We supply laboratory equipment to university and quality-control labs that dry powders and small parts which heat or oxygen would spoil.
They ask for a benchtop vacuum drying oven that works with the pump they already own.

1. Quantity is 1,200 ovens a year, at a works cost of no more than €700 each, without pump.
2. It takes two trays, 260 mm wide and 240 mm deep, loaded with up to 12 kg each, with 80 mm of height for each tray and its load.
3. Drying runs at 40 to 130 °C, held within 2 °C at the sensor. Empty and under vacuum, it reaches 130 °C within 3 hours from a 20 °C room.
4. It reaches 200 Pa absolute within 10 minutes on a 2 L/s pump. The pump connects at the rear with rubber vacuum hose of 9 mm bore.
5. Letting air back in takes between 30 seconds and 3 minutes, so that light powder stays on its tray.
6. Staff must see the samples at full heat and vacuum, through a clear view of at least 220 x 200 mm.
7. Samples give off water vapour and traces of ethanol. The inside is wiped with alcohol and must not rust or shed paint.
8. Over everything that sticks out, it is at most 660 mm wide, 550 mm deep and 530 mm high, to stand under a wall shelf. Two people carry it, so it weighs 55 kg at most.
9. Supply is 220 V, 50 Hz. Four ovens share a 10 A circuit, so each may draw 2.5 A.
10. It must meet IEC 61010-1 and IEC 61010-2-010. One failed control part must not let it overheat.
11. The door is opened about ten times a working day, with one hand and no more than 30 N.

**Design reasoning**

## What the air and the trays ask for

Outside air presses with 0.101 MPa on every wall. On a door seal of about 329 x 304 mm that is 10 kN, which presses the door shut, so the latch only has to make the first seal. Inside, there is almost no air to move heat, so the walls must radiate it.

Two trays with 80 mm of height each lead to a chamber 300 wide, 275 high and about 300 deep. I design for 150 °C, which leaves 20 K over the 130 °C asked for.

## Main choices

| Question | Taken | Weighed | Why it loses |
|---|---|---|---|
| Electrics | 130 mm bay at the left | Bay below | 472 + 130 = 602 mm high; the limit is 530 |
| Chamber wall | 3 mm, ribbed | Plain 3 mm | 0.31 x 0.101 x 300² / 3² = 310 MPa, above the yield of 304 |
| | | Plain 6 mm | 8 kg more plate, against 3 kg of ribs, and slower to warm |
| Door pane | 12 mm toughened glass | 8 mm glass | 42 MPa, a factor of only 2.8 on 120 MPa |
| | | Acrylic | Softens below 130 °C |
| Pane mounting | Floats on springs | Fixed in the door | Hinges and latch would have to set the seal |
| Heating | Eight heaters outside the walls | Heated shelves | Leads through the vacuum wall; dearer |
| Vacuum reading | Bourdon gauge | Electronic absolute gauge | Hard to fit into €700 |

## A square box under vacuum

The chamber is stainless 304, since vapour and alcohol rule out painted steel. One plate is bent round all four sides with 30 mm inside corners, which wipe clean. A drawn chamber 300 mm deep would need a large tool for 1,200 a year, so this one is cut, bent and welded.

Two frames of 25 mm channel stand round the walls. The widest strip left between supports is 91 mm, so its stress is 0.101 x 91² / (2 x 3²) = 46 MPa. The frames are mitred and welded at their corners to carry bending round the box. There the channel works alone: 0.101 x 96 x 300² / 12 / 574 = 127 MPa, plus 10 MPa of thrust, against the 125 to 135 MPa at which 304 yields at 175 to 210 °C, as hot as the wall gets there. That falls short; the corners must be gusseted, and worked out with their welds. The 4 mm back has two upright channels; its widest strip of 87.5 mm sees 24 MPa.

The hot chamber is fixed at the front through eight mica stand-offs, 6 mm thick. Its rear legs stand on two rails under loose brackets, so it can grow backwards.

## A door that seals before there is vacuum

The pane rides on four posts with 5 mm of travel. Four springs press it on the gasket's lip: 2.1 N/mm x 14.5 mm = 30 N each. As pressure falls, the air seats the pane on the gasket's flat crown at about 0.9 MPa. With the crown as its support, the 12 mm pane sees 0.33 x 0.101 x 285² / 12² = 19 MPa, a factor of 6.

One latch is enough. The springs' 120 N puts 120 x 207 / 421 = 59 N on the keeper. The cam needs 59 N x 20 mm x tan(17° + 10° friction) = 0.6 N m, or 6 N at 100 mm along the handle; friction at the handle's spring washer adds about 1 N. The door turns on two pins in brass bushes.

A second pane, 4 mm thick, closes the window in the door's outer skin. It keeps hands off the hot glass and catches splinters.

About 70 N on the open door's edge may lift the rear feet, so two brackets of 2 mm stainless steel hold the rear to the bench. They sit under the rear cover's lower screws, and each needs a wood screw 5 x 30, which isn't in the model yet. If someone leans on the edge with 250 N, the brackets are pulled with 180 x 513 / 360 = 257 N. Should one take it all, its fold sees 257 x 14 x 6 / (40 x 2²) = 135 MPa. That leaves out the screw's hole, and its pull as it draws the rear 3 mm down on the feet. Both must be worked out, and the steel made thicker if they pass the yield of 304.

## Heat without air

Four heaters ring each end of the chamber, on either side of the ribs. Each is nichrome ribbon on a mica card, pressed flat by an aluminium plate. Eight of 15 Ω in series draw 220² / 120 = 403 W, or 1.8 A.

Ceramic fibre board covers the chamber's sides and back: an inner layer of 20 to 25 mm between the ribs and over the heaters, and an outer one of 25 mm over both. At 130 °C they lose about 0.06 x 0.57 m² x 110 K / 0.05 m = 75 W; the door and the steel ribs lose about as much again.

A Pt100 probe and a solid-state relay control the heat. A separate capillary cut-out, set to 200 °C, has its bulb on the left wall and breaks the heater circuit itself. It is reset by hand through a hole in the rear cover.

## Shelves

Thirteen 3 mm wires run from front to back over 6 mm rods. With 12 kg, the middle rod carries about 74 N over 270 mm: 74 x 270 / 8 / 21.2 = 118 MPa, below the 142 MPa or so of weld-softened 304 at 150 °C. There are ledges at two heights. Both shelves can also stand stacked on the upper pair, but only without trays, since nothing halts the top one there.

Past half way out, a loaded shelf would tip. A block 5 mm high, welded on each ledge, therefore halts the middle rod after 80 mm. The load's middle is then 62 mm behind the ledges' ends, or 45 mm with the tray pushed right forward. Even so, 12 kg takes 118 x 45 / 75 = 71 N on the shelf's front edge to tip. To come out, a shelf is emptied and lifted over the blocks.

## Pump line, vent and gauge

Pipe, ball valve, hoses and rear nipple keep a bore of 7 mm or more. The nipple's barbs are 10 mm across, for the 9 mm hose. The ball valve opens fully in a quarter turn.

Air returns through a 2 mm hole under a rubber cap: 3.1 mm² x 200 m/s x 0.8 = 0.5 L/s into 26 L, so about a minute.

## Materials and processes

| Pieces | Material | Process, and what it asks |
|---|---|---|
| Cabinet, covers, control panel | steel DC01 | Cut or punched, folded, powder coated; reliefs where folds end |
| Door pan | steel DC01 | Drawn; rounded corners, none to weld |
| Chamber, ribs, ledges, shelf stops, pipes | stainless steel 304 | Cut, sawn or bent, welded |
| Bench brackets | stainless steel 304 | Laser cut, folded |
| Shelves | stainless steel 304 | Bent rod and wire, resistance welded |
| Chamber brackets, gauge clamp, electrics tray | galvanised steel DX51D | Laser cut, folded; no coating step |
| Valve body, bushes, nipple | brass C360 | Turned or milled from bar |
| Latch cam | steel C45 | Cut from plate, ramp milled, zinc plated |
| Gasket, pane pads, keypad | silicone | Pressed in moulds |
| Handle | bakelite | Moulded over its spindle |
| Controller case | ABS V0 | Injection moulded with draft |
| Insulation | ceramic fibre board | Cut flat |

Bought in: both panes, gauge, probe, relay, cut-out, rocker switch, fuse holder, hoses, clamps, terminal blocks, mains cord and standard fasteners.

## Order of assembly

1. Weld and coat the cabinet; fit its feet.
2. Weld the chamber, then fit heaters, bulb, probe and side insulation in the open.
3. Slide it in from behind, nut it at the front, fit the rear brackets and insulate the back.
4. Fit the electrics tray, then the loaded control panel. Join hoses and wires through the opening in the left side.
5. Fit gasket, shelves, keeper and lower hinge; lower the door on and fit the upper hinge.
6. Test for leaks, earth and insulation, then close the covers, with the bench brackets under the rear one's lower screws.

## Check against the brief

| Need | Verdict |
|---|---|
| 1. €700 | Not costed; parts and labour must be priced before release. Bent chamber, Bourdon gauge and hand valve serve it |
| 2. Trays | Size and height met: shelves 295 x 275, 91 mm over the lower and 117 over the upper. 12 kg, spread over the tray, met by calculation |
| 3. Heat | To be tested, as is holding within 2 °C. Steel and glass take 1.3 MJ, 72 minutes at 300 W net; I expect up to 2.5 hours in vacuum |
| 4. Vacuum | Hose met; 200 Pa and 10 minutes to be tested |
| 5. Venting | About a minute by calculation; to be tested |
| 6. View | Met: 264 x 248 for 220 x 200 |
| 7. Vapour | Met in the chamber: stainless, glass, silicone and FKM, no paint |
| 8. Size, mass | Size met: 594 x 510 x 472, within 660 x 550 x 530, over screws, handle, bench brackets and hinge pins. Mass estimated at 51 kg; to be weighed |
| 9. Current | Met: 1.9 A of 2.5 A; 2.1 A on mains 10% high |
| 10. Safety | To be tested, the cut-out's setting first, then the bench brackets and shelf stops |
| 11. Door | Latch met by calculation, 7 N of 30 N. The pull to free a gasket stuck to the pane isn't shown; that and wear to be tested |

Weak spots, which stay open:

- The wall under the heaters may reach 210 °C at a reading of 150 °C, so samples must not touch it. A warning label must be added.
- Low mains in a cold room could double the warm-up time, past 3 hours. If a test confirms it, the ribbons need less resistance; 2.5 A leaves room.
- The dial has a mark every 5,000 Pa and cannot prove 200 Pa; that takes a separate absolute gauge.
- Without its bench brackets, the oven may tip when someone leans on the open door. It must not be used until they are screwed down, and must not ship before they are tested with someone leaning on the door.
- A shelf that is lifted over its stops must be carried by hand, and a hard push down on a drawn-out shelf can still tip it; a strip over each ledge must be added to hold its rear down. Before release, the stops must be tested with 12 kg.
- The ribs' mitred corners stand clear of the rounded wall, and need gussets, then watching in a first vacuum test of the bare chamber, before insulation hides them.

design.py (build123d, millimetres) builds the pieces and their assembly, and ends with product, the parts list, where each made piece names the folder of its shop programs. Its other words: bodies: what moves as one, the first standing still; joins: how the copies of a body hold; joints: a tree, each at 0 in the pose drawn; after: joints that move first; holds_by: the pair that keeps a setting, or hand, or load; lifts_off: kept on by its weight, or free to be pulled out; stops: copies that meet at the end of a range; springs: their two ends; cables: drawn only; order: each copy with the way it comes from, and how far; show: about six seconds of the product at work; along: threaded on before the wire is fixed; tube: a soft hose that may be pinched shut; carries: the load of its use; yearly: how many are made in a year; spec: the ratings, loads, sizes and flows of such a product; tools: tool points with their payload; harnesses: wires and cables with their ends, holds and runs, cut to length; fills: oil, gas, sand, potting or vacuum in a vessel, not drawn. Part 1 of 5:

FILE: design.py
"""Benchtop vacuum drying oven, 25 L, 220 V 400 W, to 150 C and 133 Pa."""

from itertools import accumulate
from math import copysign, radians, sin, tan

from build123d import *


RIGHT, LEFT, REAR, FRONT, UP, DOWN = (1, 0, 0), (-1, 0, 0), (0, 1, 0), (0, -1, 0), (0, 0, 1), (0, 0, -1)
SIDES = (-1, 1)
STANDING = (Align.CENTER, Align.CENTER, Align.MIN)
HANGING = (Align.CENTER, Align.CENTER, Align.MAX)

# Standard parts, by thread diameter
CLEAR = {3: 3.4, 4: 4.5, 5: 5.5, 6: 6.6, 8: 9, 10: 10.5, 12: 12.5, 16: 16.4, 20: 20.4}
PITCH = {4: 0.7, 5: 0.8, 6: 1, 8: 1.25, 10: 1, 12: 1, 14: 1.5, 16: 1.5, 18: 1, 20: 1.5}  # ISO 261: coarse to M8, fine above
PAN_HEAD = {3: (5.6, 2.4), 4: (8, 3.1), 5: (9.5, 3.7), 6: (12, 4.6)}  # across, high
NUT = {4: (7, 3.2), 5: (8, 4.7), 8: (13, 4), 10: (16, 5), 12: (18, 6), 16: (24, 8), 20: (30, 10)}  # flats, high; thin from M8
WASHER = {4: (4.3, 9, 0.8), 5: (5.3, 10, 1)}  # bore, outside, thick
LOCK_WASHER = {4: (4.3, 8, 0.5), 5: (5.3, 10, 0.6), 12: (13, 20.5, 1)}
WIDE_WASHER, CONICAL_WASHER, LUG_T, STUD_FLANGE = (5.3, 15, 1.2), (4.3, 9, 1.1), 0.8, 0.8
P_CLIP_BORE, P_CLIP_REACH, P_CLIP_W, P_CLIP_T = 3.2, 7, 9, 0.5
P_CLIP_AXIS, P_CLIP_TOP = STUD_FLANGE + P_CLIP_T + P_CLIP_BORE / 2, STUD_FLANGE + 2 * P_CLIP_T  # over the foot of its weld stud
CLINCH = {4: (5.4, 7.9, 2), 5: (6.4, 8.7, 2)}  # hole, body, high
WELD_NUT = {5: (7, 10, 4), 6: (8, 11, 5)}  # hole, flats, high
WELD_SET = 0.04  # how far studs and crossed wires settle as they are welded

# Cabinet: x from its middle, y from its front face
WIDTH, DEPTH, HEIGHT, FOOT_H = 590, 380, 438, 32
BOTTOM_Z, MID_Z, TOP_Z = FOOT_H, FOOT_H + HEIGHT / 2, FOOT_H + HEIGHT
SHELL_T, BASE_T, FRAME_T, PARTITION_T, COVER_T, PANEL_T = 1, 2, 1.5, 1, 1, 1.5
LIP = 18  # folded edges of shell, base and frame
INNER_W, BACK_Y, FLOOR_Z = WIDTH - 2 * SHELL_T, DEPTH - COVER_T, BOTTOM_Z + BASE_T
FRAME_TOP_LIP, FRAME_SIDE_LIP, BASE_FRONT_LIP = (-167, 289.5), 360, (-158, 232)  # from and to in x, or length
PARTITION_X, PARTITION_LIP, PARTITION_FRONT_LIP, PARTITION_END = -165, 13, 10, 376
PIPE_NOTCH = (336, 335, 377)  # from this y to the rear edge, between these heights
HEATER_YS, LEADS_Z = (56.5, 259), 400  # a ring of heaters round each end of the chamber, where the heat leaves; their leads' height
GROMMETS, GROMMET_HOLE = [(356, z) for z in (LEADS_Z, 228, 152)], 14  # y, z, within a finger of the rear opening: heaters, earth, probe
TIE_MOUNTS = [  # y, z on the partition, and the way that the wires run: four for power, four for signals
    ((110, 160), REAR), ((210, 200), REAR), ((290, 228), REAR), ((240, 290), UP),
    ((90, 280), REAR), ((125, 215), DOWN), ((170, 115), REAR), ((290, 146), REAR),
]
FEET = [(x, y) for x in (-130, 260) for y in (35, 345)]  # under the chamber's side
FOOT_D, FOOT_TOP_D, FOOT_WEB = 23, 30, 6
COVER_SCREW_INSET, COVER_HOLE, COVER_R, RESET_HOLE = 11, 5, 3, 14
COVER_SCREWS = [  # x, z
    *[(x, z) for z in (BOTTOM_Z + COVER_SCREW_INSET, TOP_Z - COVER_SCREW_INSET) for x in (-190, 0, 190)],
    *[(s * (WIDTH / 2 - COVER_SCREW_INSET), MID_Z + dz) for s in SIDES for dz in (-100, 100)],
]
BENCH_SCREWS = (0, 2)  # the cover screws that also hold a bench bracket
BENCH_W, BENCH_T, BENCH_H, BENCH_FOOT, BENCH_HOLE_Y, BENCH_GAP = 40, 2, 48, 25, 15, 3
LOUVRE_L, LOUVRE_W, LOUVRE_H = 70, 10, 4
LOUVRES = [(-222, first + 22 * k) for first in (160, 330) for k in range(5)]  # x, z
SIDE_OPENING, SIDE_LAP, SIDE_SCREW_OUT = (300, 364), 15, 8  # the electrical bay is wired and serviced from the left
SIDE_SCREWS = [(s * (SIDE_OPENING[0] / 2 + SIDE_SCREW_OUT), z) for s in SIDES for z in (-175, 0, 175)]  # from the opening's middle

# Control panel: places are x, z
PANEL_W, PANEL_Y = 130, -PANEL_T
PANEL_X = (PANEL_W - WIDTH) / 2
PANEL_SCREWS = [(PANEL_X + sx * 53, MID_Z + sz * 210) for sz in SIDES for sx in SIDES]
BAY_OPENING = (112, 404)  # clear of the controller's clips as they spread
GAUGE_AT, VENT_AT, CONTROLLER_AT, SWITCH_AT, VALVE_AT = (-207, 368), (-267, 368), (PANEL_X, 273.5), (PANEL_X, 190), (-205, 133)

# Chamber
CHAMBER_X, CHAMBER_W, CHAMBER_H, CHAMBER_D, CHAMBER_R = 68, 300, 275, 300, 30
TOP_CELSIUS = 150
WALL_T, BACK_T, FLANGE_T, FLANGE_W, FLANGE_PLAY = 3, 4, 5, 25, 1.5
RIM, RIM_W, RIM_PLAY = 10, 10, 2  # the gasket's flat seat: proud of the cabinet, wide, clear of the frame
BREAK_BORE, BREAK_D, BREAK_T = 7, 13, 6
FLANGE_Y = FRAME_T + BREAK_T
CHAMBER_END = CHAMBER_D + 4.5
CHAMBER_REAR = CHAMBER_END + BACK_T
OUTER_W, OUTER_H = CHAMBER_W + 2 * WALL_T, CHAMBER_H + 2 * WALL_T
WALLS = [(UP, OUTER_H / 2), (RIGHT, OUTER_W / 2), (DOWN, OUTER_H / 2), (LEFT, OUTER_W / 2)]  # outward way, distance from the axis
FLANGE_STUD_OUT, FLANGE_STUD_PITCH, FLANGE_STUD_HOLE = 18, 170, 7
FLANGE_STUDS = [  # from the chamber's axis
    *[(a * FLANGE_STUD_PITCH / 2, b * (OUTER_H / 2 + FLANGE_STUD_OUT)) for b in SIDES for a in SIDES],
    *[(a * (OUTER_W / 2 + FLANGE_STUD_OUT), b * FLANGE_STUD_PITCH / 2) for a in SIDES for b in SIDES],
]
RIB, RIB_T, RIB_YS, BACK_RIB_X = 25, 2, (113, 201), 50  # channel stiffeners: two frames round the walls, two bars on the back
LEDGE, LEDGE_T, LEDGE_L, LEDGE_Y, LEDGE_ZS = 15, 1.5, 264, 152, (162, 262)
PROBE_AT, PROBE_D, PROBE_L = (-58, 149), 5, 115
PROBE_RING, PROBE_GROOVE, PROBE_TAIL = (15, 2), (15, 20.4, 1.55), 18  # the O-ring is squeezed 22% and fills 75%
PUMP_PORT, GAUGE_PORT = (-20, 345), (-45, GAUGE_AT[1])  # x, z in the back wall
PUMP_PIPE_D, GAUGE_PIPE_D, PIPE_WALL, PIPE_R, PIPE_Y, PIPE_END_Y = 10, 8, 1, 20, 346, 280
STAY_T, STAY_W, STAY_PLAY, STAY_SCREWS = 2, 36, 1, [(320, 332), (320, 380)]  # y, z on the partition, where a driver passes the pipes
RAIL_X, RAIL_W, RAIL_T, RAIL_TOP, RAIL_YS = 100, 40, 2, 56, (6, 370)  # higher than the base's rear lip
LEG_W, LEG_PRONG, LEG_PLAY, TOE_H = 16, 5, 1, 12
LEG_X = RAIL_X - RAIL_W / 2 - LEG_PLAY - LEG_PRONG
BRACKET_W, BRACKET_T, BRACKET_FOOT, BRACKET_TONGUE, BRACKET_PLAY = 16, 2, 40, 13, 0.5
BRACKET_Y, BRACKET_FOOT_SCREWS = CHAMBER_REAR + 6, [(0, 14), (0, 31)]
CHAMBER_EARTH_AT = (CHAMBER_X - BACK_RIB_X, GROMMETS[1][1])  # on the back's left stiffener
CUT_OUT_AT, CUT_OUT_Y, CUT_OUT_BODY, CUT_OUT_TABS, CUT_OUT_THREAD, CAPILLARY_Z = (-190, 290), 372, (28, 36, 30), 14, 10, 356
CUT_OUT_BRACKET, BULB_D, BULB_L, BULB_REACH = (1.5, 40, 30), P_CLIP_BORE, 130, P_CLIP_REACH  # the bracket: thick, wide, foot
BULB_STUDS = [(s * 45, -BULB_REACH) for s in SIDES]  # from the middle of the left wall, between the two rings of heaters
GASKET_LEG, GASKET_HOOK, GASKET_GRIP = 2, 3, 0.1  # its leg inside the wall, its bead behind the rim, and how far each side presses
GASKET_SECTION = [  # outward from the chamber's inner face, forward from the cabinet's face
    (-GASKET_LEG, 3), (-0.5, -1), (GASKET_GRIP, -1), (GASKET_GRIP, RIM), (RIM_W - GASKET_GRIP, RIM), (RIM_W - GASKET_GRIP, RIM - WALL_T),
    (RIM_W - GASKET_HOOK, RIM - WALL_T), (RIM_W - GASKET_HOOK, 5.5), (RIM_W + 1, 1), (12.5, 1),
    (12.5, 13), (15.5, 16.3), (14.2, 17.5), (10.5, 14.5), (0, 14.5), (-GASKET_LEG, 12.5),
]

# Shelves
SHELF_W, SHELF_D, SHELF_Y, SHELF_ROD, SHELF_WIRE, SHELF_PITCH, SHELF_WIRES = 295, 275, 162.5, 6, 3, 22, 13
SHELF_BEND, SHELF_WIRE_Z = 1.5 * SHELF_ROD, (SHELF_ROD + SHELF_WIRE) / 2 - WELD_SET
SHELF_SEAM = 65  # the frame's butt weld, behind the middle bar
SHELF_OUT, SHELF_STOP, SHELF_STOP_IN = 80, (3, 12, 5), 13  # a shelf's way out to its stops; their size, and their middle from the wall

# Heaters: eight in series, each 21 turns of nichrome 1 x 0.2, 15 ohms, 27.5 V, 50 W
CARD_L, CARD_W, CARD_T, MICA_T, MICA_W, BASE_MICA_L, TOP_MICA_L = 206, 68, 1, 0.5, 78, 212, 178
RIBBON_W, RIBBON_T, CARD_NOTCH, RIBBON_HOLE_X = 1, 0.2, 2, 84
RIBBON_STEP, STUD_STEP = 2, 16  # along the card from one edge to the other: in the close bands, and in the wide turn astride each stud
OUTER_STEPS, INNER_STEPS, MIDDLE_STEPS = 6, 10, 5  # in the bands outside and inside each stud, and spread over the middle
TERMINAL_X, TERMINAL_W, TERMINAL_T, TERMINAL_TIP, TERMINAL_HEEL, TERMINAL_LUG = 97, 22, 0.8, 4, 6.5, 7
RIVET_HOLE, RIVET_PITCH, HEATER_HOLE, MICA_HOLE, HEATER_PAD_T, HEATER_PAD_HOLE = 3.2, 13, 5, 6.5, 20, 10
HEATER_STUDS = [(s * 54, 0) for s in SIDES]
CARD_Z = MICA_T + RIBBON_T
TERMINAL_Z = CARD_Z + CARD_T
TOP_MICA_Z = TERMINAL_Z + RIBBON_T
CLAMP_Z, CLAMP_T, CLAMP_L = TOP_MICA_Z + MICA_T, 2, 168
CLAMP_TOP = CLAMP_Z + CLAMP_T

SLAB_T, SLAB_NOTCH_R, SLAB_SLOT, SLAB_PLAY, LEADS_HOLE, PROBE_HOLE = RIB, 6, 12, 2, 16, 30
SLAB_Y0 = FLANGE_Y + FLANGE_T
SLAB_D, SLAB_Y = CHAMBER_REAR - SLAB_Y0, (SLAB_Y0 + CHAMBER_REAR) / 2
STRIP_W, STRIP_Y = RIB_YS[1] - RIB_YS[0] - RIB, sum(RIB_YS) / 2
BULB_Y, BULB_EXIT_Z = STRIP_Y, MID_Z + (BULB_L + LEADS_HOLE) / 2  # the capillary turns out through the wool above the bulb
SLAB_HOLES = [*[(y, LEADS_Z) for y in HEATER_YS], (BULB_Y, BULB_EXIT_Z)]
SLAB_PINS = [(0, 100), (0, -100), (110, 0)]  # from the chamber's axis

# Door: centred on the chamber
DOOR_W, DOOR_H, DOOR_D, DOOR_T, DOOR_CORNER, DOOR_EDGE, DOOR_Y = 442, 428, 30, 1.5, 8, 6, -63
WINDOW_W, WINDOW_H, WINDOW_R = 264, 248, 24
DOOR_INSIDE = DOOR_Y + DOOR_T
GUARD_T, GUARD_LAP, GUARD_SEAL_T, LINER_GAP, LINER_T = 4, 10, 3, 8, 1  # each seal is squeezed to 2
LINER_W, LINER_H, LINER_X, LINER_Y = 407, 370, -9.5, DOOR_INSIDE + LINER_GAP  # it leaves a channel along the hinges' axis
LINER_SCREWS = [(sx * x, sy * y) for x, y in ((80, 140), (148, 75)) for sx in SIDES for sy in SIDES]
PANE_W, PANE_H, PANE_T, PANE_R, PANE_Y = 350, 321, 12, 10, -28
PAD_T, PAD_LAP, PAD_L, RETAINER_T, RETAINER_BEND, HOOK_W, POST_OUT = 2, 8.5, 30, 3, 3.75, 15, 3
RETAINER_Y = PANE_Y - PAD_T - RETAINER_T
FLOAT_BACK, FLOAT_OUT, POST_D, POST_GUIDE_D = 1.5, 3.5, 8, 6  # the pane's travel on its posts
PANE_CORNERS = [(1, 1, 0), (-1, 1, 90), (-1, -1, 180), (1, -1, 270)]
POSTS = [(sx * (PANE_W / 2 + POST_OUT), sy * (PANE_H / 2 + POST_OUT)) for sx, sy, _ in PANE_CORNERS]
SPRING_D, SPRING_WIRE, SPRING_COILS, SPRING_FREE = 12, 1.2, 7, 43  # 2.1 N/mm, 30 N fitted
SPRING_L = RETAINER_Y - DOOR_INSIDE
POST_SHOULDER, POST_SEAT = SPRING_L - FLOAT_BACK, SPRING_L + RETAINER_T + FLOAT_OUT
POST_THREAD = (4, POST_SEAT + 5.5, POST_SEAT)  # threads outside: size, tip, shoulder

# Hinges
HINGE_X, HINGE_W, HINGE_REACH, HINGE_LEG, HINGE_T, HINGE_BEND = 265, 50, 67, 31, 3, 4
PIVOT_X, PIVOT_Y, PIVOT_D = 275, DOOR_Y + 13, 6
PIVOT_L, PIVOT_PLAY, THRUST_WASHER, HINGE_SLOT = 14, 0.2, (6, 12, 1), 8.5  # a pin may lean 1 degree in its bush
PIVOT_SEAT_PLAY, PIVOT_NECK_D, PIVOT_THREAD = 0.03, 5.6, (4, -28, -20)  # the thread stands inside the door, clear of the boss
HINGE_SCREW_INSET, HINGE_SCREW_PITCH, BACKING_W, BACKING_L, BACKING_T, KEEPER_BACKING_T = 21, 26, 54, 60, 5, 8
BUSH_D, BUSH_HOLE, BOSS_D, BOSS_L = 9, 9.2, 14, 12
HINGE_GAP = (HEIGHT - DOOR_H) / 2 - HINGE_T
HINGE_SCREWS = [(HINGE_X + sx * HINGE_SCREW_PITCH / 2, MID_Z + sz * (HEIGHT / 2 - HINGE_SCREW_INSET)) for sz in SIDES for sx in SIDES]
DOOR_SWING = 234.2  # until its face meets the cabinet's corner

# Latch
LATCH_AT, ROSE_D, ROSE_T = (-120, 280), 25, 2
HANDLE_W, HANDLE_L, HANDLE_REACH, HANDLE_T, HANDLE_TOE, HANDLE_THROAT = 20, 120, 39, 9, 18, 6
WAVE_ROOM = 0.6
HANDLE_Y = DOOR_Y - ROSE_T - WAVE_ROOM
SPINDLE_D, SPINDLE_FLATS, SPINDLE_GRIP, SPINDLE_TAP = 10, 7, 28, (5, 9, 12)  # tapped holes: size, depth of thread and of drill
LATCH_THREAD, LATCH_FLATS, LATCH_SLEEVE_D = (20, -15, -1.2), 18, 17.6
STOP_PIN_D, STOP_PIN_L, LATCH_PIN_L, STOP_SECTOR = 3, 12, 16, 4
LATCH_PIN_Y = DOOR_Y + DOOR_D - STOP_SECTOR + STOP_PIN_D / 2
CAM_Y, CAM_T, CAM_R, CAM_HUB_R, CAM_ARC, CAM_RAMP_FROM, CAM_SLOPE = -22, 8, 22, 11, (112, 204), 180, 17
CAM_SEAT, SPINDLE_END = HANDLE_Y - CAM_Y, HANDLE_Y - CAM_Y - CAM_T + 0.2
SPINDLE_KEYS = [(SPINDLE_FLATS, SPINDLE_END, CAM_SEAT), (SPINDLE_FLATS, SPINDLE_GRIP, SPINDLE_GRIP - 12)]  # flats: across, end, shoulder
KEEPER_AT, KEEPER_HEAD, KEEPER_NECK_D, KEEPER_SLOT = (LATCH_AT[0] - 26, LATCH_AT[1]), (16, 4), 6, 1.6
KEEPER_THREAD = (8, -13, 12)

# Vacuum valve: floating ball, flow upright, stem toward the knob
VALVE_W, VALVE_L, VALVE_FRONT, VALVE_BACK, VALVE_BORE = 30, 40, 24, 16, 8
BALL_D, BALL_L, BALL_ROOM_D, BALL_SLOT, BALL_SLOT_Z = 16, 13, 17, 3, 5.5
SEAT_FROM, SEAT_TO, SEAT_FLOAT, SEAT_RING, END_RING, STEM_RING, RING_ROOM = 5, 9, 0.2, (13, 1.5), (16.5, 1.5), (5.5, 1.5), 1.2  # O-rings squeezed 20%
END_HEX, END_HEX_T, END_NIPPLE, END_SOCKET, END_SEAL, END_NOSE = 24, 5, 11, 7, (19, 2.6), SEAT_TO - VALVE_L / 2
END_THREAD, OLIVE_THREAD = (18, END_NOSE + 1.5, 0), (16, END_HEX_T + END_NIPPLE, END_HEX_T)
STEM_D, STEM_FLATS, STEM_CENTRE, STEM_SEAL_Z, STOP_PLATE_T, VALVE_SCREWS = 8, 5, 3, 15, 4, [(-6, 14), (6, -14)]
VALVE_Y, VALVE_PIN_Z, VALVE_TAP = STOP_PLATE_T + VALVE_FRONT, VALVE_FRONT + STOP_PIN_D / 2 + 0.1, (4, 8, 10.5)
ELBOW_FROM, ELBOW_RISE, ELBOW_RUN = VALVE_L / 2 + END_HEX_T + END_NIPPLE - END_SOCKET, 40, 55
KNOB_D, KNOB_RIM, KNOB_DOME, KNOB_H, KNOB_BAR, KNOB_WALL, KNOB_GAP = 60, 6, 12, 26, 10.5, 2.5, 1.5
STEM_FOOT, KNOB_SEAT = BALL_SLOT_Z + 0.3, VALVE_Y + PANEL_T + KNOB_GAP
STEM_TOP, KNOB_MOUTH = KNOB_SEAT + 21, 0.22  # the socket narrows to 0.14 under the key, and the knurl bites 0.08 to 0.17 a side
STEM_TANG, STEM_KEY = (BALL_SLOT - 0.1, STEM_FOOT, BALL_D / 2 + 0.3), (STEM_FLATS, STEM_TOP, KNOB_SEAT)

# Vent and gauge
VENT_CAP_D, VENT_CAP_ROOT_D, VENT_CAP_L = 23, 19, 27
VENT_SPIGOT_D, VENT_SPIGOT_L, VENT_COLLAR_T, VENT_HOLE, VENT_HOLE_Z, VENT_TAIL = 10, 19, 3, 2, 14, 29
VENT_CAP_BORE, VENT_CAP_HOLE, VENT_HEX, VENT_THREAD, VENT_BORE_END = VENT_SPIGOT_D - 0.4, VENT_HOLE + 1, 14, (10, -9, 0), VENT_HOLE_Z + 2
VENT_BAND, VENT_RELIEF_D = 7, 9.2  # the cap grips only a band round the hole
GAUGE_D, GAUGE_WINDOW_D, GAUGE_PROUD, GAUGE_ZERO, GAUGE_SWEEP, GAUGE_TICKS = 58, 47, 6, -35, 250, 21
GAUGE_CASE_D, GAUGE_CASE_L, GAUGE_STEM_END, GAUGE_STUD_PITCH, GAUGE_CLAMP_T = 52, 26, 50, 36, 1.5
GAUGE_CLAMP_Z = -GAUGE_CASE_L - 0.5 - GAUGE_CLAMP_T
UNION_L, UNION_HEX, UNION_THREAD, UNION_SOCKET, UNION_RELIEF, UNION_SEAL_T, BARB_L = 18, 19, 14, 12, (14.5, 3), 1.5, 20

# Hoses: bore, outside
BIG_HOSE, SMALL_HOSE, HOSE_LAP = (9, 19), (7, 13), 18
TEE_Y, TEE_ARM, SMALL_BORE = 160, 23, 4.5
ELBOW_END_Y, ELBOW_OFFSET = VALVE_Y + ELBOW_RUN, ELBOW_FROM + ELBOW_RISE
UNION_Y, UNION_TAIL = PANEL_Y + GAUGE_STEM_END, UNION_L - UNION_SOCKET + UNION_SEAL_T

# Controller: places from the middle of its face, z forward from the panel
CONTROLLER, CONTROLLER_CUT_OUT, CONTROLLER_PROUD, OVERLAY, OVERLAY_T = 96, 92, 4, 89, 0.5  # IEC 61554, 96 x 96
READOUTS = [((0, 24.5), (51, 18)), ((6, 5), (39, 14.5))]
LAMPS, LAMP_D = [(-15 + 10 * k, -10) for k in range(5)], 2.5
KEYS, KEY_W, KEY_H = [(x, -31.5) for x in (-30, 0, 15, 30)], 12, 8
KEYPAD_FEET, KEY_SWITCH_H, KEY_GAP = (-39, -15, 7.5, 22.5, 39), 5, 0.3
FILTER_AT, FILTER, FILTER_T, FACE_BACK = (0, 12), (60, 52), 1, 1
BOARD, BOARD_T, BOARD_R, BOARD_HOLE, BOARD_SCREWS = 82, 1.6, 2, 3.2, [(sx * 36, sy * 20) for sx in SIDES for sy in SIDES]
DISPLAY_TOP, SHORT_SPACER, LONG_SPACER, LID_T, SLEEVE, SLEEVE_BORE = -7.5, 11, 18, 2, CONTROLLER_CUT_OUT - 0.6, 87
CLIP_T, CLIP_W, CLIP_BAR, CLIP_TOE, CLIP_SPRUNG = 0.5, 16, (12, 52), 2, 0.7  # each clip presses with 16 N, and its toe spreads 4
POWER_TOP = DISPLAY_TOP - BOARD_T - SHORT_SPACER
LID_TOP = POWER_TOP - BOARD_T - LONG_SPACER
MAINS_SOCKET_AT, SIGNAL_SOCKET_AT, HEADER_AT = (-14, -30), (14, 30), (36, 0)
LID_WINDOWS = [(MAINS_SOCKET_AT, (26, 23.8)), (SIGNAL_SOCKET_AT, (26, 19))]  # the plugs' bodies reach 11.2 and 8.1 from their pins
SWITCH_BEZEL, SWITCH_CUT_OUT, ROCKER, ROCKER_THROW = (31, 25), (28, 22), (23, 19), 20
SWITCH_DEPTH, ROCKER_PIVOT, SWITCH_TABS = 18, -1, [(x, y) for y in (5.5, -5.5) for x in (-10, 0)]

# Electrics tray and the recess at the rear
TRAY_X, TRAY_W, TRAY_Y0, TRAY_Y1, TRAY_T = -228, 96, 120, 374, 1.5
TRAY_Z = FLOOR_Z + TRAY_T
TRAY_SCREWS = [(TRAY_X + s * 38, y) for s in SIDES for y in (130, 325)]
SINK_AT, SINK_L, SINK_H, SINK_FOOT, SINK_TAP = (-240, 180), 70, 30, (66, 3), (4, 9.5, 12)
SINK_STUDS = [(SINK_AT[0] + s * 28, SINK_AT[1] + s * 20) for s in SIDES]
RELAY, RELAY_PITCH, RELAY_BASE_T = (44, 58, 23), 47.6, 4
RELAY_TERMINALS, RELAY_TERMINAL_Z = [(sx * 14, sy * 22.5) for sy in SIDES for sx in SIDES], 17
BLOCK_W, BLOCK_H, BLOCK_WIRE_Z, BLOCK_EAR_T = 20, 14, 6, 3
BLOCK_AT, BLOCK_PITCH, BLOCK_WAY = (-242, 280), 44, 14
EARTH_AT, BONDS_AT, COVER_EARTH_AT = (-200, 300), (-200, 262), (-245, 290)  # on the tray, the cord's own stud and the one for the bonds
TRAY_STUDS = [*SINK_STUDS, *[(BLOCK_AT[0] + s * BLOCK_PITCH / 2, BLOCK_AT[1]) for s in SIDES]]
BASE_EARTH_AT, PANEL_EARTH_AT, DOOR_EARTH_AT = (-255, 95), (-255, 130), (255, 385)
STRAP_CLIP_AT = (DOOR_EARTH_AT[0], 340)  # the door's earth wire rises inside the door from the lower hinge pin, and only twists
PIVOT_LUG_REACH, PIVOT_LUG_H, PIVOT_LUG_BARREL = 8, 10, (2.4, 4, 6)  # a socket passes the barrel: bore, outside, long
SIDE_EARTH_AT = (-50, -50)  # from the side cover's middle
CERAMIC_BLOCK, CERAMIC_WAY = (290, 412), 16  # y, z on the partition; its screws face the side opening
BOX_W, BOX_H, BOX_Y, BOX_D = TRAY_W - 2 * TRAY_T, 92, 350, 28
CHEEK_Y, CHEEK_TOE, CHEEK_H = 285, 12, 72  # the tray's sides are turned up as gussets for the box
BOX_Z = TRAY_Z + BOX_H / 2
NIPPLE_AT, GLAND_AT, FUSE_AT = (-205, 100), (-250, 70), (-250, 105)
FUSE_DEPTH, FUSE_TAB_PITCH, GLAND_L, CORD_D, PLUG_H = 26, 7, 25, 6.4, 28
PLUG_AT, CORD_L, CORD_COIL_R, CORD_COIL_PITCH = (0, 320, PLUG_H / 2), 1700, 100, 10
NIPPLE_D, NIPPLE_BORE, NIPPLE_OUT, NIPPLE_IN, NIPPLE_HEX, NIPPLE_HEX_T, NIPPLE_THREAD = 10, 7, 32, 32, 17, 5, (12, -10, 0)
COVER_WINDOW = ((TRAY_X, 89), (88, 70))

# Hose tails: the tip, and the way that it points
TAILS = {
    "upper elbow": ((VALVE_AT[0], ELBOW_END_Y, VALVE_AT[1] + ELBOW_OFFSET), REAR),
    "lower elbow": ((VALVE_AT[0], ELBOW_END_Y, VALVE_AT[1] - ELBOW_OFFSET), REAR),
    "pump pipe": ((VALVE_AT[0], PIPE_END_Y, PUMP_PORT[1]), FRONT),
    "nipple": ((NIPPLE_AT[0], BOX_Y + TRAY_T - NIPPLE_IN, NIPPLE_AT[1]), FRONT),
    "tee front": ((GAUGE_AT[0], TEE_Y - TEE_ARM, GAUGE_AT[1]), FRONT),
    "tee rear": ((GAUGE_AT[0], TEE_Y + TEE_ARM, GAUGE_AT[1]), REAR),
    "tee branch": ((GAUGE_AT[0] - TEE_ARM, TEE_Y, GAUGE_AT[1]), LEFT),
    "union": ((GAUGE_AT[0], UNION_Y + UNION_TAIL + BARB_L, GAUGE_AT[1]), REAR),
    "vent": ((VENT_AT[0], PANEL_Y + VENT_TAIL, VENT_AT[1]), REAR),
    "gauge pipe": ((GAUGE_AT[0], PIPE_END_Y, GAUGE_PORT[1]), FRONT),
}


# ---------------------------------------------------------------- places and features


def aim(at, way, x=None):
    """A place whose z axis points along way."""
    return Location(Plane(origin=at, z_dir=way, x_dir=x or (REAR if way[0] else RIGHT)))


def point(xz, y):
    return (xz[0], y, xz[1])


def front(xz, y):
    """Facing the user: x to the right, y up."""
    return aim(point(xz, y), FRONT)


def rear(xz, y):
    """Facing away from the user: x to the right, y down."""
    return aim(point(xz, y), REAR)


def off_axis(xz):
    """A place as measured from the chamber's axis."""
    return (xz[0] - CHAMBER_X, xz[1] - MID_Z)


def on_wall(wall, y, lift=0):
    """On the outside of a chamber wall: z outward, y to the rear."""
    way, distance = wall
    return aim(Vector(CHAMBER_X, y, MID_Z) + Vector(way) * (distance + lift), way, tuple(Vector(REAR).cross(Vector(way))))


def on_side(yz, out=0):
    """On the cabinet's left side, from the middle of its opening: z outward, x to the rear, y down."""
    return aim((-WIDTH / 2 - out, DEPTH / 2 + yz[0], MID_Z + yz[1]), LEFT)


def section(points, plane=Plane.XZ):
    """A closed outline; on XZ it is the (radius, z) profile of a turned piece."""
    with BuildSketch(plane) as outline:
        with BuildLine():
            Polyline(*points, close=True)
        make_face()
    return outline.sketch


def strip(points, t, r, plane=Plane.XZ):
    """The section of a folded strip along its middle line, r inside the bends."""
    with BuildSketch(plane) as outline:
        with BuildLine():
            FilletPolyline(*points, radius=r + t / 2)
        trace(line_width=t)
    return outline.sketch


def fold(at, inward, leg):
    """The plane square to a bend, through the middle of its outer corner: x along the web, y along the leg."""
    return Plane(origin=at, x_dir=inward, z_dir=Vector(inward).cross(Vector(leg)))


def flange(edge, length, height, t, r=None):
    """A square bend and its leg; the web ends r + t short of the corner."""
    r = r or t
    with BuildPart() as bent:
        extrude(strip([(r + 1.5 * t, t / 2), (t / 2, t / 2), (t / 2, height)], t, r, edge), amount=length / 2, both=True)
    return bent.part


def relief(edge, length, t):
    """What a web loses where a flange ends inside its edge: the bend's room and a slot at each end."""
    with BuildPart() as room:
        with Locations(edge):
            Box(2 * t, t, length, align=(Align.MIN, Align.MIN, Align.CENTER))
            with Locations(*[(0, 0, s * (length + t) / 2) for s in SIDES]):
                Box(3 * t, t, t, align=(Align.MIN, Align.MIN, Align.CENTER))
    return room.part


def hexagon(across, z0, z1):
    """A hexagon with its corners turned off at 30 degrees."""
    r, corner = across / 2, 0.6 * across
    drop = (corner - r) * tan(radians(30))
    with BuildPart() as bar:
        with BuildSketch(Plane.XY.offset(z0)):
            RegularPolygon(r, 6, major_radius=False)
        extrude(amount=z1 - z0)
        revolve(section([(0, z0), (r - 0.1, z0), (corner, z0 + drop), (corner, z1 - drop), (r - 0.1, z1), (0, z1)]), Axis.Z, mode=Mode.INTERSECT)
    return bar.part


def barbs(d, root, tip, count=3):
    """The outer profile of a hose tail, from its root to its tip. Each barb has a square back, a land, a ramp, and a valley before the next."""
    step, way = (tip - root) / (count + 1), copysign(1, tip - root)
    low, high = d / 2 - 0.5, d / 2
    teeth = [(r, root + k * step + on) for k in range(1, count + 1) for r, on in ((low, 0), (high, 0), (high, 0.4 * way), (low, step - way))]
    return [(low, root), *teeth[:-1], (low, tip)]


def male_thread(d, tip, shoulder):
    """The outer profile of a metric thread, from its chamfered tip to the relief (DIN 76, short) at its shoulder."""
    r, way = d / 2, copysign(1, shoulder - tip)
    deep, wide = round(0.8 * PITCH[d], 1), round(2.4 * PITCH[d], 1)
    return [(r - deep, tip), (r, tip + way * deep), (r, shoulder - way * wide), (r - deep, shoulder - way * (wide - deep)), (r - deep, shoulder)]


def drilled(d, depth):
    """A blind hole down from the origin, with the point that a drill of 140 degrees leaves."""
    with BuildPart() as hole:
        revolve(section([(0, 0), (d / 2, 0), (d / 2, -depth), (0, -depth - d / 2 * tan(radians(20)))]), Axis.Z)
    return hole.part


def tapped(d, thread_depth, drill_depth):
    """A blind tapped hole down from the origin, its mouth countersunk."""
    with BuildPart() as hole:
        revolve(section([(0, 0), (d / 2 + 0.25, 0), (d / 2, -0.25), (d / 2, -thread_depth), (0, -thread_depth)]), Axis.Z)
        add(drilled(d - PITCH[d], drill_depth))
    return hole.part


def flats(across, end, shoulder):
    """What the cutter takes from both sides of a shaft along z."""
    with BuildPart() as cuts:
        with Locations((0, 0, (end + shoulder) / 2)), GridLocations(2 * across, 0, 2, 1):
            Box(across, 4 * across, abs(end - shoulder))
    return cuts.part


def tube(points, radius, d, bore=0):
    """Rod, pipe or hose along straight runs and bends."""
    with BuildPart() as bent:
        with BuildLine() as run:
            FilletPolyline(*points, radius=radius)
        with BuildSketch(Plane(origin=points[0], z_dir=Vector(points[1]) - Vector(points[0]))):
            Circle(d / 2)
            if bore:
                Circle(bore / 2, mode=Mode.SUBTRACT)
        sweep(path=run.wire())
    return bent.part


def chamber_outline(out):
    """Width, height and corner radius, so far outside the chamber's inner face."""
    return CHAMBER_W + 2 * out, CHAMBER_H + 2 * out, CHAMBER_R + out


# ---------------------------------------------------------------- standard parts


def make_ring(bore, outside, thick):
    with BuildPart() as ring:
        with BuildSketch():
            Circle(outside / 2)
            Circle(bore / 2, mode=Mode.SUBTRACT)
        extrude(amount=thick)
    return ring.part


def make_rod(d, length):
    with BuildPart() as rod:
        Cylinder(d / 2, length, align=STANDING)
    return rod.part


def make_spring_pin(length):
    return make_ring(STOP_PIN_D - 1.2, STOP_PIN_D + 0.06, length)


def make_pan_screw(d, length):
    across, high = PAN_HEAD[d]
    with BuildPart() as screw:
        Cylinder(across / 2, high, align=STANDING)
        fillet(screw.edges().sort_by(Axis.Z)[-1], 0.6 * high)
        Cylinder(d / 2, length, align=HANGING)
        for plane in (Plane.XZ, Plane.YZ):
            recess = section([(-0.55 * d, high), (-0.15 * d, 0.3 * high), (0.15 * d, 0.3 * high), (0.55 * d, high)], plane)
            extrude(recess, amount=0.1 * d, both=True, mode=Mode.SUBTRACT)
    return screw.part


def make_nut(d):
    across, high = NUT[d]
    with BuildPart() as nut:
        add(hexagon(across, 0, high))
        Hole(d / 2)
    return nut.part


def make_dome_nut():
    across, high = NUT[4]
    with BuildPart() as nut:
        Cylinder(3.3, 8, align=STANDING)
        fillet(nut.edges().sort_by(Axis.Z)[-1], 3.1)
        add(hexagon(across, 0, high))
        Cylinder(2, 5.5, align=STANDING, mode=Mode.SUBTRACT)
    return nut.part


def make_clinch_nut(d):
    hole, body, high = CLINCH[d]
    with BuildPart() as nut:
        Cylinder(body / 2, high, align=STANDING)
        Cylinder(hole / 2, 0.9, align=HANGING)
        Hole(d / 2)
    return nut.part


def make_weld_nut(d):
    hole, across, high = WELD_NUT[d]
    with BuildPart() as nut:
        add(hexagon(across, 0, high))
        Cylinder(hole / 2 - 0.1, 0.7, align=HANGING)
        Hole(d / 2)
    return nut.part


def make_weld_stud(d, length):
    with BuildPart() as stud:
        Cylinder(d / 2 + 0.75, STUD_FLANGE, align=STANDING)
        Cylinder(d / 2, length, align=STANDING)
    return stud.part


def make_insert():
    with BuildPart() as insert:
        Cylinder(2, 4, align=HANGING)
        Hole(1.5)
    return insert.part


def make_o_ring(bore, cord):
    with BuildPart() as ring:
        Torus((bore + cord) / 2, cord / 2)
    return ring.part


def make_lock_washer(d):
    """DIN 6798 A, pressed flat."""
    with BuildPart() as washer:
        add(make_ring(*LOCK_WASHER[d]))
        with PolarLocations(LOCK_WASHER[d][1] / 2, 11):
            Box(2, 0.4, 2, mode=Mode.SUBTRACT)
    return washer.part


def make_hex_screw(length):
    """ISO 4017 M5."""
    with BuildPart() as screw:
        add(hexagon(8, 0, 3.5))
        Cylinder(2.5, length, align=HANGING)
    return screw.part


def make_p_clip():
    """A band that closes round the wire as its two ends are drawn together on a stud M4."""
    r = P_CLIP_BORE / 2 + P_CLIP_T
    with BuildPart() as clip:
        with BuildSketch(Plane.XZ):
            with Locations((P_CLIP_REACH, 0)):
                Rectangle(P_CLIP_REACH + P_CLIP_W / 2, 2 * P_CLIP_T, align=(Align.MAX, Align.MIN))
                with Locations((0, r)):
                    Circle(r)
                    Circle(P_CLIP_BORE / 2, mode=Mode.SUBTRACT)
        extrude(amount=P_CLIP_W / 2, both=True)
        Hole(WASHER[4][0] / 2)
    return clip.part


def make_pivot_lug():
    """A ring lug M4 whose crimp barrel is angled up beside the nut."""
    (bore, _, length), eye = PIVOT_LUG_BARREL, LOCK_WASHER[4][1]
    upright = PIVOT_LUG_REACH - (bore + LUG_T) / 2
    with BuildPart() as lug:
        Cylinder(eye / 2, LUG_T, align=STANDING)
        extrude(strip([(0, LUG_T / 2), (upright, LUG_T / 2), (upright, PIVOT_LUG_H - length)], LUG_T, LUG_T), amount=1.5, both=True)
        Hole(WASHER[4][0] / 2)
        with Locations((PIVOT_LUG_REACH, 0, PIVOT_LUG_H - length)):
            add(make_ring(*PIVOT_LUG_BARREL))
    return lug.part


def make_hose_clamp(hose_d):
    """Worm-drive clamp, drawn tight: the band sinks a little into the hose."""
    r = hose_d / 2 - 0.2
    with BuildPart() as clamp:
        Cylinder(r + 0.6, 6)
        with Locations((r + 2.7, 0)):
            Box(5.4, 9, 7)
            with Locations(Plane.XZ.offset(4.5)):
                add(hexagon(5, 0, 4))
        Hole(r)
    return clamp.part


# ---------------------------------------------------------------- cabinet


def make_shell():
    """Top and sides in one sheet, with mitred lips for the rear cover and an opening to the electrical bay."""
    t, half = SHELL_T, (WIDTH - SHELL_T) / 2
    with BuildPart() as shell:
        extrude(strip([(-half, 0), (-half, HEIGHT - t / 2), (half, HEIGHT - t / 2), (half, 0)], t, t), amount=BACK_Y - 2 * t, dir=REAR)
        add(flange(fold((0, BACK_Y, HEIGHT), FRONT, DOWN), WIDTH - 6 * t, LIP, t))
        for s in SIDES:
            add(flange(fold((s * WIDTH / 2, BACK_Y, (HEIGHT - 3 * t) / 2), FRONT, (-s, 0, 0)), HEIGHT - 3 * t, LIP, t))
        with BuildSketch(Plane.XZ.offset(-BACK_Y)):
            for s in SIDES:
                with Locations((s * (WIDTH / 2 - LIP), HEIGHT - LIP)):
                    Rectangle(3 * LIP, t, rotation=45 * s)
            with Locations(*[(x, z - BOTTOM_Z) for x, z in COVER_SCREWS[3:]]):
                Circle(CLINCH[4][0] / 2)
        extrude(amount=t, mode=Mode.SUBTRACT)
        with BuildSketch(Plane(Pos(0, 0, -BOTTOM_Z) * on_side((0, 0)))):
            RectangleRounded(*SIDE_OPENING, 10)
            with Locations(*SIDE_SCREWS):
                Circle(CLINCH[4][0] / 2)
        extrude(amount=-t, mode=Mode.SUBTRACT)
    return shell.part


def make_side_cover():
    with BuildPart() as cover:
        with BuildSketch():
            RectangleRounded(*(size + 2 * SIDE_LAP for size in SIDE_OPENING), COVER_R)
            with Locations(*SIDE_SCREWS):
                Circle(COVER_HOLE / 2, mode=Mode.SUBTRACT)
        extrude(amount=COVER_T)
    return cover.part


def make_base():
    t = BASE_T
    front_lip = fold((sum(BASE_FRONT_LIP) / 2, FRAME_T, 0), REAR, UP), BASE_FRONT_LIP[1] - BASE_FRONT_LIP[0]
    length = BACK_Y - 2 * t - FRAME_T
    with BuildPart() as base:
        with Locations((0, FRAME_T + length / 2)):
            Box(INNER_W - 4 * t, length, t, align=STANDING)
        add(relief(*front_lip, t), mode=Mode.SUBTRACT)
        add(flange(*front_lip, LIP, t))
        add(flange(fold((0, BACK_Y, 0), FRONT, UP), WIDTH - 2 * LIP - 2, LIP, t))
        for s, short in zip(SIDES, (0, LIP)):  # on the hinges' side the frame's lip comes down to the floor
            add(flange(fold((s * INNER_W / 2, FRAME_T + (length + short) / 2, 0), (-s, 0, 0), UP), length - short, LIP, t))
        with Locations(*FEET):
            Hole(WELD_NUT[5][0] / 2)
        with Locations(*TRAY_SCREWS):
            Hole(CLEAR[4] / 2)
        with Locations(BASE_EARTH_AT):
            Hole(2)
        with Locations(*[rear((x, z - BOTTOM_Z), BACK_Y) for x, z in COVER_SCREWS[:3]]):
            Hole(CLINCH[4][0] / 2, t)
    return base.part


def make_chamber_rail():
    """A channel on its toes. The chamber slides in on two of them, and stands on them."""
    t, half, top = RAIL_T, (RAIL_W - RAIL_T) / 2, RAIL_TOP - FLOOR_Z - RAIL_T / 2
    with BuildPart() as rail:
        extrude(strip([(-half, 0), (-half, top), (half, top), (half, 0)], t, t), amount=RAIL_YS[1] - RAIL_YS[0], dir=REAR)
        with Locations((0, BRACKET_Y - RAIL_YS[0])), Locations(*BRACKET_FOOT_SCREWS):
            Hole(CLINCH[5][0] / 2)
    return rail.part


def make_front_frame():
    t, top = FRAME_T, TOP_Z - SHELL_T - MID_Z
    lips = [(fold((sum(FRAME_TOP_LIP) / 2, top, 0), FRONT, DOWN), FRAME_TOP_LIP[1] - FRAME_TOP_LIP[0])]
    lips += [(fold((-INNER_W / 2, 0, 0), RIGHT, DOWN), FRAME_SIDE_LIP), (fold((INNER_W / 2, -SHELL_T, 0), LEFT, DOWN), HEIGHT - 2 * SHELL_T)]
    with BuildPart() as frame:
        with BuildSketch():
            with Locations((0, -SHELL_T / 2)):
                RectangleRounded(INNER_W, HEIGHT - SHELL_T, SHELL_T)
            with Locations((PANEL_X, 0)):
                RectangleRounded(*BAY_OPENING, 10, mode=Mode.SUBTRACT)
            with Locations((CHAMBER_X, 0)):
                RectangleRounded(*chamber_outline(RIM_W + RIM_PLAY), mode=Mode.SUBTRACT)
                with Locations(*FLANGE_STUDS):
                    Circle(FLANGE_STUD_HOLE / 2, mode=Mode.SUBTRACT)
            for places, d in ((PANEL_SCREWS, WELD_NUT[6][0]), (HINGE_SCREWS, CLEAR[6]), ([KEEPER_AT], CLEAR[8])):
                with Locations(*[(x, z - MID_Z) for x, z in places]):
                    Circle(d / 2, mode=Mode.SUBTRACT)
        extrude(amount=-t)
        for edge, length in lips:
            add(relief(edge, length, t), mode=Mode.SUBTRACT)
            add(flange(edge, length, LIP, t))
    return frame.part


def make_partition():
    """Between the insulation and the electrical bay."""
    t, top = PARTITION_T, TOP_Z - SHELL_T
    notch_y, notch_low, notch_high = PIPE_NOTCH
    lip_from = LIP + 4
    with BuildPart() as partition:
        with BuildSketch():
            with Locations((FRAME_T + 2 * t, FLOOR_Z + 2 * t)):
                Rectangle(PARTITION_END - FRAME_T - 2 * t, top - FLOOR_Z - 4 * t, align=Align.MIN)
            with Locations((PARTITION_END, (notch_low + notch_high) / 2)):
                RectangleRounded(2 * (PARTITION_END - notch_y), notch_high - notch_low, 5, mode=Mode.SUBTRACT)
            for places, d in ((GROMMETS, GROMMET_HOLE), ([at for at, _ in TIE_MOUNTS], 5), ([CERAMIC_BLOCK], 4), (STAY_SCREWS, CLINCH[4][0])):
                with Locations(*places):
                    Circle(d / 2, mode=Mode.SUBTRACT)
        extrude(amount=t)
        add(flange(fold((FRAME_T, MID_Z, t), RIGHT, DOWN), FRAME_SIDE_LIP, PARTITION_FRONT_LIP, t))
        for z, inward in ((FLOOR_Z, REAR), (top, FRONT)):
            add(flange(fold(((lip_from + PARTITION_END) / 2, z, t), inward, DOWN), PARTITION_END - lip_from, PARTITION_LIP, t))
    return partition.part


def louvre_hood(z):
    """The room under a louvre: open along its lower edge, falling to the other three."""
    with BuildPart() as hood:
        extrude(section([(-LOUVRE_W / 2, z), (LOUVRE_W / 2, z), (-LOUVRE_W / 2, z + LOUVRE_H)], Plane.YZ), amount=LOUVRE_L / 2, both=True)
        ends = [(-LOUVRE_L / 2, z), (LOUVRE_L / 2, z), (LOUVRE_L / 2 - LOUVRE_H, z + LOUVRE_H), (LOUVRE_H - LOUVRE_L / 2, z + LOUVRE_H)]
        extrude(section(ends), amount=LOUVRE_W, both=True, mode=Mode.INTERSECT)
    return hood.part


def make_rear_cover():
    """Seen from behind, so x runs the other way."""
    (window_x, window_z), window = COVER_WINDOW
    with BuildPart() as cover:
        with BuildSketch():
            RectangleRounded(INNER_W, HEIGHT - 2 * SHELL_T, COVER_R)
            with Locations((-window_x, window_z - MID_Z)):
                RectangleRounded(*window, COVER_R, mode=Mode.SUBTRACT)
            with Locations(*[(-x, z - MID_Z) for x, z in COVER_SCREWS]):
                Circle(COVER_HOLE / 2, mode=Mode.SUBTRACT)
            with Locations((-CUT_OUT_AT[0], CUT_OUT_AT[1] - MID_Z)):
                Circle(RESET_HOLE / 2, mode=Mode.SUBTRACT)
        extrude(amount=COVER_T)
        outside, inside = louvre_hood(COVER_T), louvre_hood(0)
        with Locations(*[(-x, z - MID_Z) for x, z in LOUVRES]):
            add(outside)
            add(inside, mode=Mode.SUBTRACT)
    return cover.part


def make_bench_bracket():
    """It hangs a little over the bench, so that its wood screw draws the oven down on its rubber feet."""
    t, seat = BENCH_T, BOTTOM_Z + COVER_SCREW_INSET - BENCH_GAP
    with BuildPart() as bracket:
        extrude(strip([(t / 2, BENCH_H), (t / 2, t / 2), (BENCH_FOOT, t / 2)], t, t, Plane.YZ), amount=BENCH_W / 2, both=True)
        fillet(bracket.edges().filter_by(Axis.Z).group_by(Axis.Y)[-1] + bracket.edges().filter_by(Axis.Y).group_by(Axis.Z)[-1], 3)
        with Locations((0, BENCH_HOLE_Y)):
            Hole(CLEAR[5] / 2)
        with Locations(aim((0, 0, seat), REAR)):
            Hole(CLEAR[4] / 2)
    return bracket.part


def make_control_panel():
    def on_panel(xz):
        return (xz[0] - PANEL_X, xz[1] - MID_Z)

    with BuildPart() as panel:
        with BuildSketch():
            RectangleRounded(PANEL_W, HEIGHT, 2)
            for places, d in ((PANEL_SCREWS, CLEAR[6]), ([GAUGE_AT], GAUGE_CASE_D + 1), ([VENT_AT], CLEAR[10]), ([VALVE_AT], STEM_D + 1)):
                with Locations(*map(on_panel, places)):
                    Circle(d / 2, mode=Mode.SUBTRACT)
            with Locations(on_panel(VALVE_AT)), Locations(*VALVE_SCREWS):
                Circle(CLEAR[4] / 2, mode=Mode.SUBTRACT)
            with Locations(on_panel(CONTROLLER_AT)):
                Rectangle(CONTROLLER_CUT_OUT, CONTROLLER_CUT_OUT, mode=Mode.SUBTRACT)
            with Locations(on_panel(SWITCH_AT)):
                Rectangle(*SWITCH_CUT_OUT, mode=Mode.SUBTRACT)
        extrude(amount=PANEL_T)
    return panel.part


def make_hinge_backing():
    """It reaches inward from the screws, to spread a lean on the open door over the frame."""
    with BuildPart() as plate:
        with BuildSketch():
            with Locations((HINGE_W / 2 - 2, -HINGE_SCREW_PITCH / 2)):
                RectangleRounded(BACKING_W, BACKING_L, 2, align=(Align.MAX, Align.MIN))
            with GridLocations(HINGE_SCREW_PITCH, 0, 2, 1):
                Circle(2.5, mode=Mode.SUBTRACT)
        extrude(amount=BACKING_T)
    return plate.part


def make_keeper_backing():
    with BuildPart() as plate:
        with BuildSketch():
            RectangleRounded(26, BACKING_L, 2)
            Circle(4, mode=Mode.SUBTRACT)
        extrude(amount=KEEPER_BACKING_T)
    return plate.part


def make_foot():
    seat = FOOT_H - FOOT_WEB
    with BuildPart() as foot:
        revolve(section([(6.5, 0), (FOOT_D / 2, 0), (FOOT_TOP_D / 2, FOOT_H), (2.7, FOOT_H), (2.7, seat), (6, seat)]), Axis.Z)
        fillet(foot.edges().filter_by(GeomType.CIRCLE).group_by(Axis.Z)[0].sort_by(SortBy.RADIUS)[-1], 3)
    return foot.part


def make_grommet():
    groove, t = GROMMET_HOLE / 2, PARTITION_T
    with BuildPart() as grommet:
        revolve(section([(5, -2), (9.5, -2), (9.5, 0), (groove, 0), (groove, t), (groove + 1, t), (groove - 0.5, t + 3), (5, t + 3)]), Axis.Z)
    return grommet.part


def make_tie_mount():
    """A saddle for a cable tie; its barb snaps into a hole of 5."""
    with BuildPart() as mount:
        Box(14, 9, 5, align=STANDING)
        with Locations((0, 0, 2.5)):
            Box(6, 9, 2, mode=Mode.SUBTRACT)
        revolve(section([(0, 0), (2.4, 0), (2.4, -PARTITION_T), (2.9, -PARTITION_T), (1.5, -5), (0, -5)]), Axis.Z)
        Box(2, 6, 5, align=HANGING, mode=Mode.SUBTRACT)
    return mount.part

# ---------------------------------------------------------------- chamber


def make_chamber_wall():
    """One plate round all four sides, its seam in the roof."""
    with BuildPart() as wall:
        with BuildSketch():
            RectangleRounded(*chamber_outline(WALL_T))
            RectangleRounded(*chamber_outline(0), mode=Mode.SUBTRACT)
        extrude(amount=CHAMBER_END + RIM - WALL_T)
    return wall.part


def make_chamber_rim():
    """The gasket's flat seat, welded on the wall's end from inside and dressed flush."""
    with BuildPart() as rim:
        with BuildSketch():
            RectangleRounded(*chamber_outline(RIM_W))
            RectangleRounded(*chamber_outline(0), mode=Mode.SUBTRACT)
        extrude(amount=WALL_T)
    return rim.part


def legs(toes):
    """Two slim legs under flange or back. Their prongs run between the rails."""
    sole = RAIL_TOP - MID_Z
    with BuildSketch() as pair:
        with Locations((LEG_X, sole)):
            Rectangle(LEG_W, -sole - OUTER_H / 2, align=Align.MIN)
            Rectangle(LEG_PRONG, LEG_PRONG, align=(Align.MIN, Align.MAX))
            if toes:
                Rectangle(RAIL_W, TOE_H, align=Align.MIN)
        mirror(about=Plane.YZ)
    return pair.sketch


def make_chamber_back():
    with BuildPart() as back:
        with BuildSketch():
            RectangleRounded(*chamber_outline(WALL_T + 4))
            add(legs(toes=True))
            for at, d in ((PROBE_AT, CLEAR[12]), (PUMP_PORT, PUMP_PIPE_D + 0.2), (GAUGE_PORT, GAUGE_PIPE_D + 0.2)):
                with Locations(off_axis(at)):
                    Circle(d / 2, mode=Mode.SUBTRACT)
        extrude(amount=BACK_T)
    return back.part


def make_chamber_flange():
    """It lies against the chamber's floor, with play at roof, sides and corners. Gauge blocks set it back from the rim for welding."""
    with BuildPart() as ring:
        with BuildSketch():
            RectangleRounded(*chamber_outline(WALL_T + FLANGE_W))
            add(legs(toes=False))
            with Locations((0, FLANGE_PLAY / 2)):
                RectangleRounded(OUTER_W + FLANGE_PLAY, OUTER_H + FLANGE_PLAY, CHAMBER_R + WALL_T - 0.5, mode=Mode.SUBTRACT)
        extrude(amount=FLANGE_T)
    return ring.part


def channel(span, lean):
    """It stands on its toes from wall to wall."""
    half = span / 2
    with BuildPart() as bar:
        with BuildSketch(Plane.YZ):
            Rectangle(RIB, RIB, align=(Align.CENTER, Align.MIN))
            Rectangle(RIB - 2 * RIB_T, RIB - RIB_T, align=(Align.CENTER, Align.MIN), mode=Mode.SUBTRACT)
        extrude(amount=span, both=True)
        extrude(section([(-half, 0), (half, 0), (half + lean, RIB), (-half - lean, RIB)]), amount=RIB, both=True, mode=Mode.INTERSECT)
    return bar.part


def make_long_frame_stiffener():
    """Mitred, so that the welded frame carries the bending round the chamber's corners."""
    return channel(OUTER_W, RIB)


def make_short_frame_stiffener():
    return channel(OUTER_H, RIB)


def make_stiffener():
    """On the back; its sniped ends stand over roof and floor."""
    return channel(OUTER_H, -RIB)


def make_shelf_ledge():
    t = LEDGE_T
    with BuildPart() as ledge:
        extrude(strip([(t / 2, -LEDGE), (t / 2, -t / 2), (LEDGE, -t / 2)], t, t), amount=LEDGE_L / 2, both=True)
        fillet(ledge.edges().filter_by(Axis.Z).group_by(Axis.X)[-1], 4)
    return ledge.part


def make_shelf_stop():
    """A block on the ledge. It halts the shelf's middle bar before the load can tip; an empty shelf is lifted over it."""
    with BuildPart() as stop:
        Box(*SHELF_STOP, align=STANDING)
        chamfer(stop.edges().group_by(Axis.Z)[-1], 0.5)
    return stop.part


def pipe_run(across):
    """Out of the back wall, across into the bay, and forward to its hose."""
    return [(0, 0, 0), (0, PIPE_Y - CHAMBER_END, 0), (across, PIPE_Y - CHAMBER_END, 0), (across, PIPE_END_Y - CHAMBER_END, 0)]
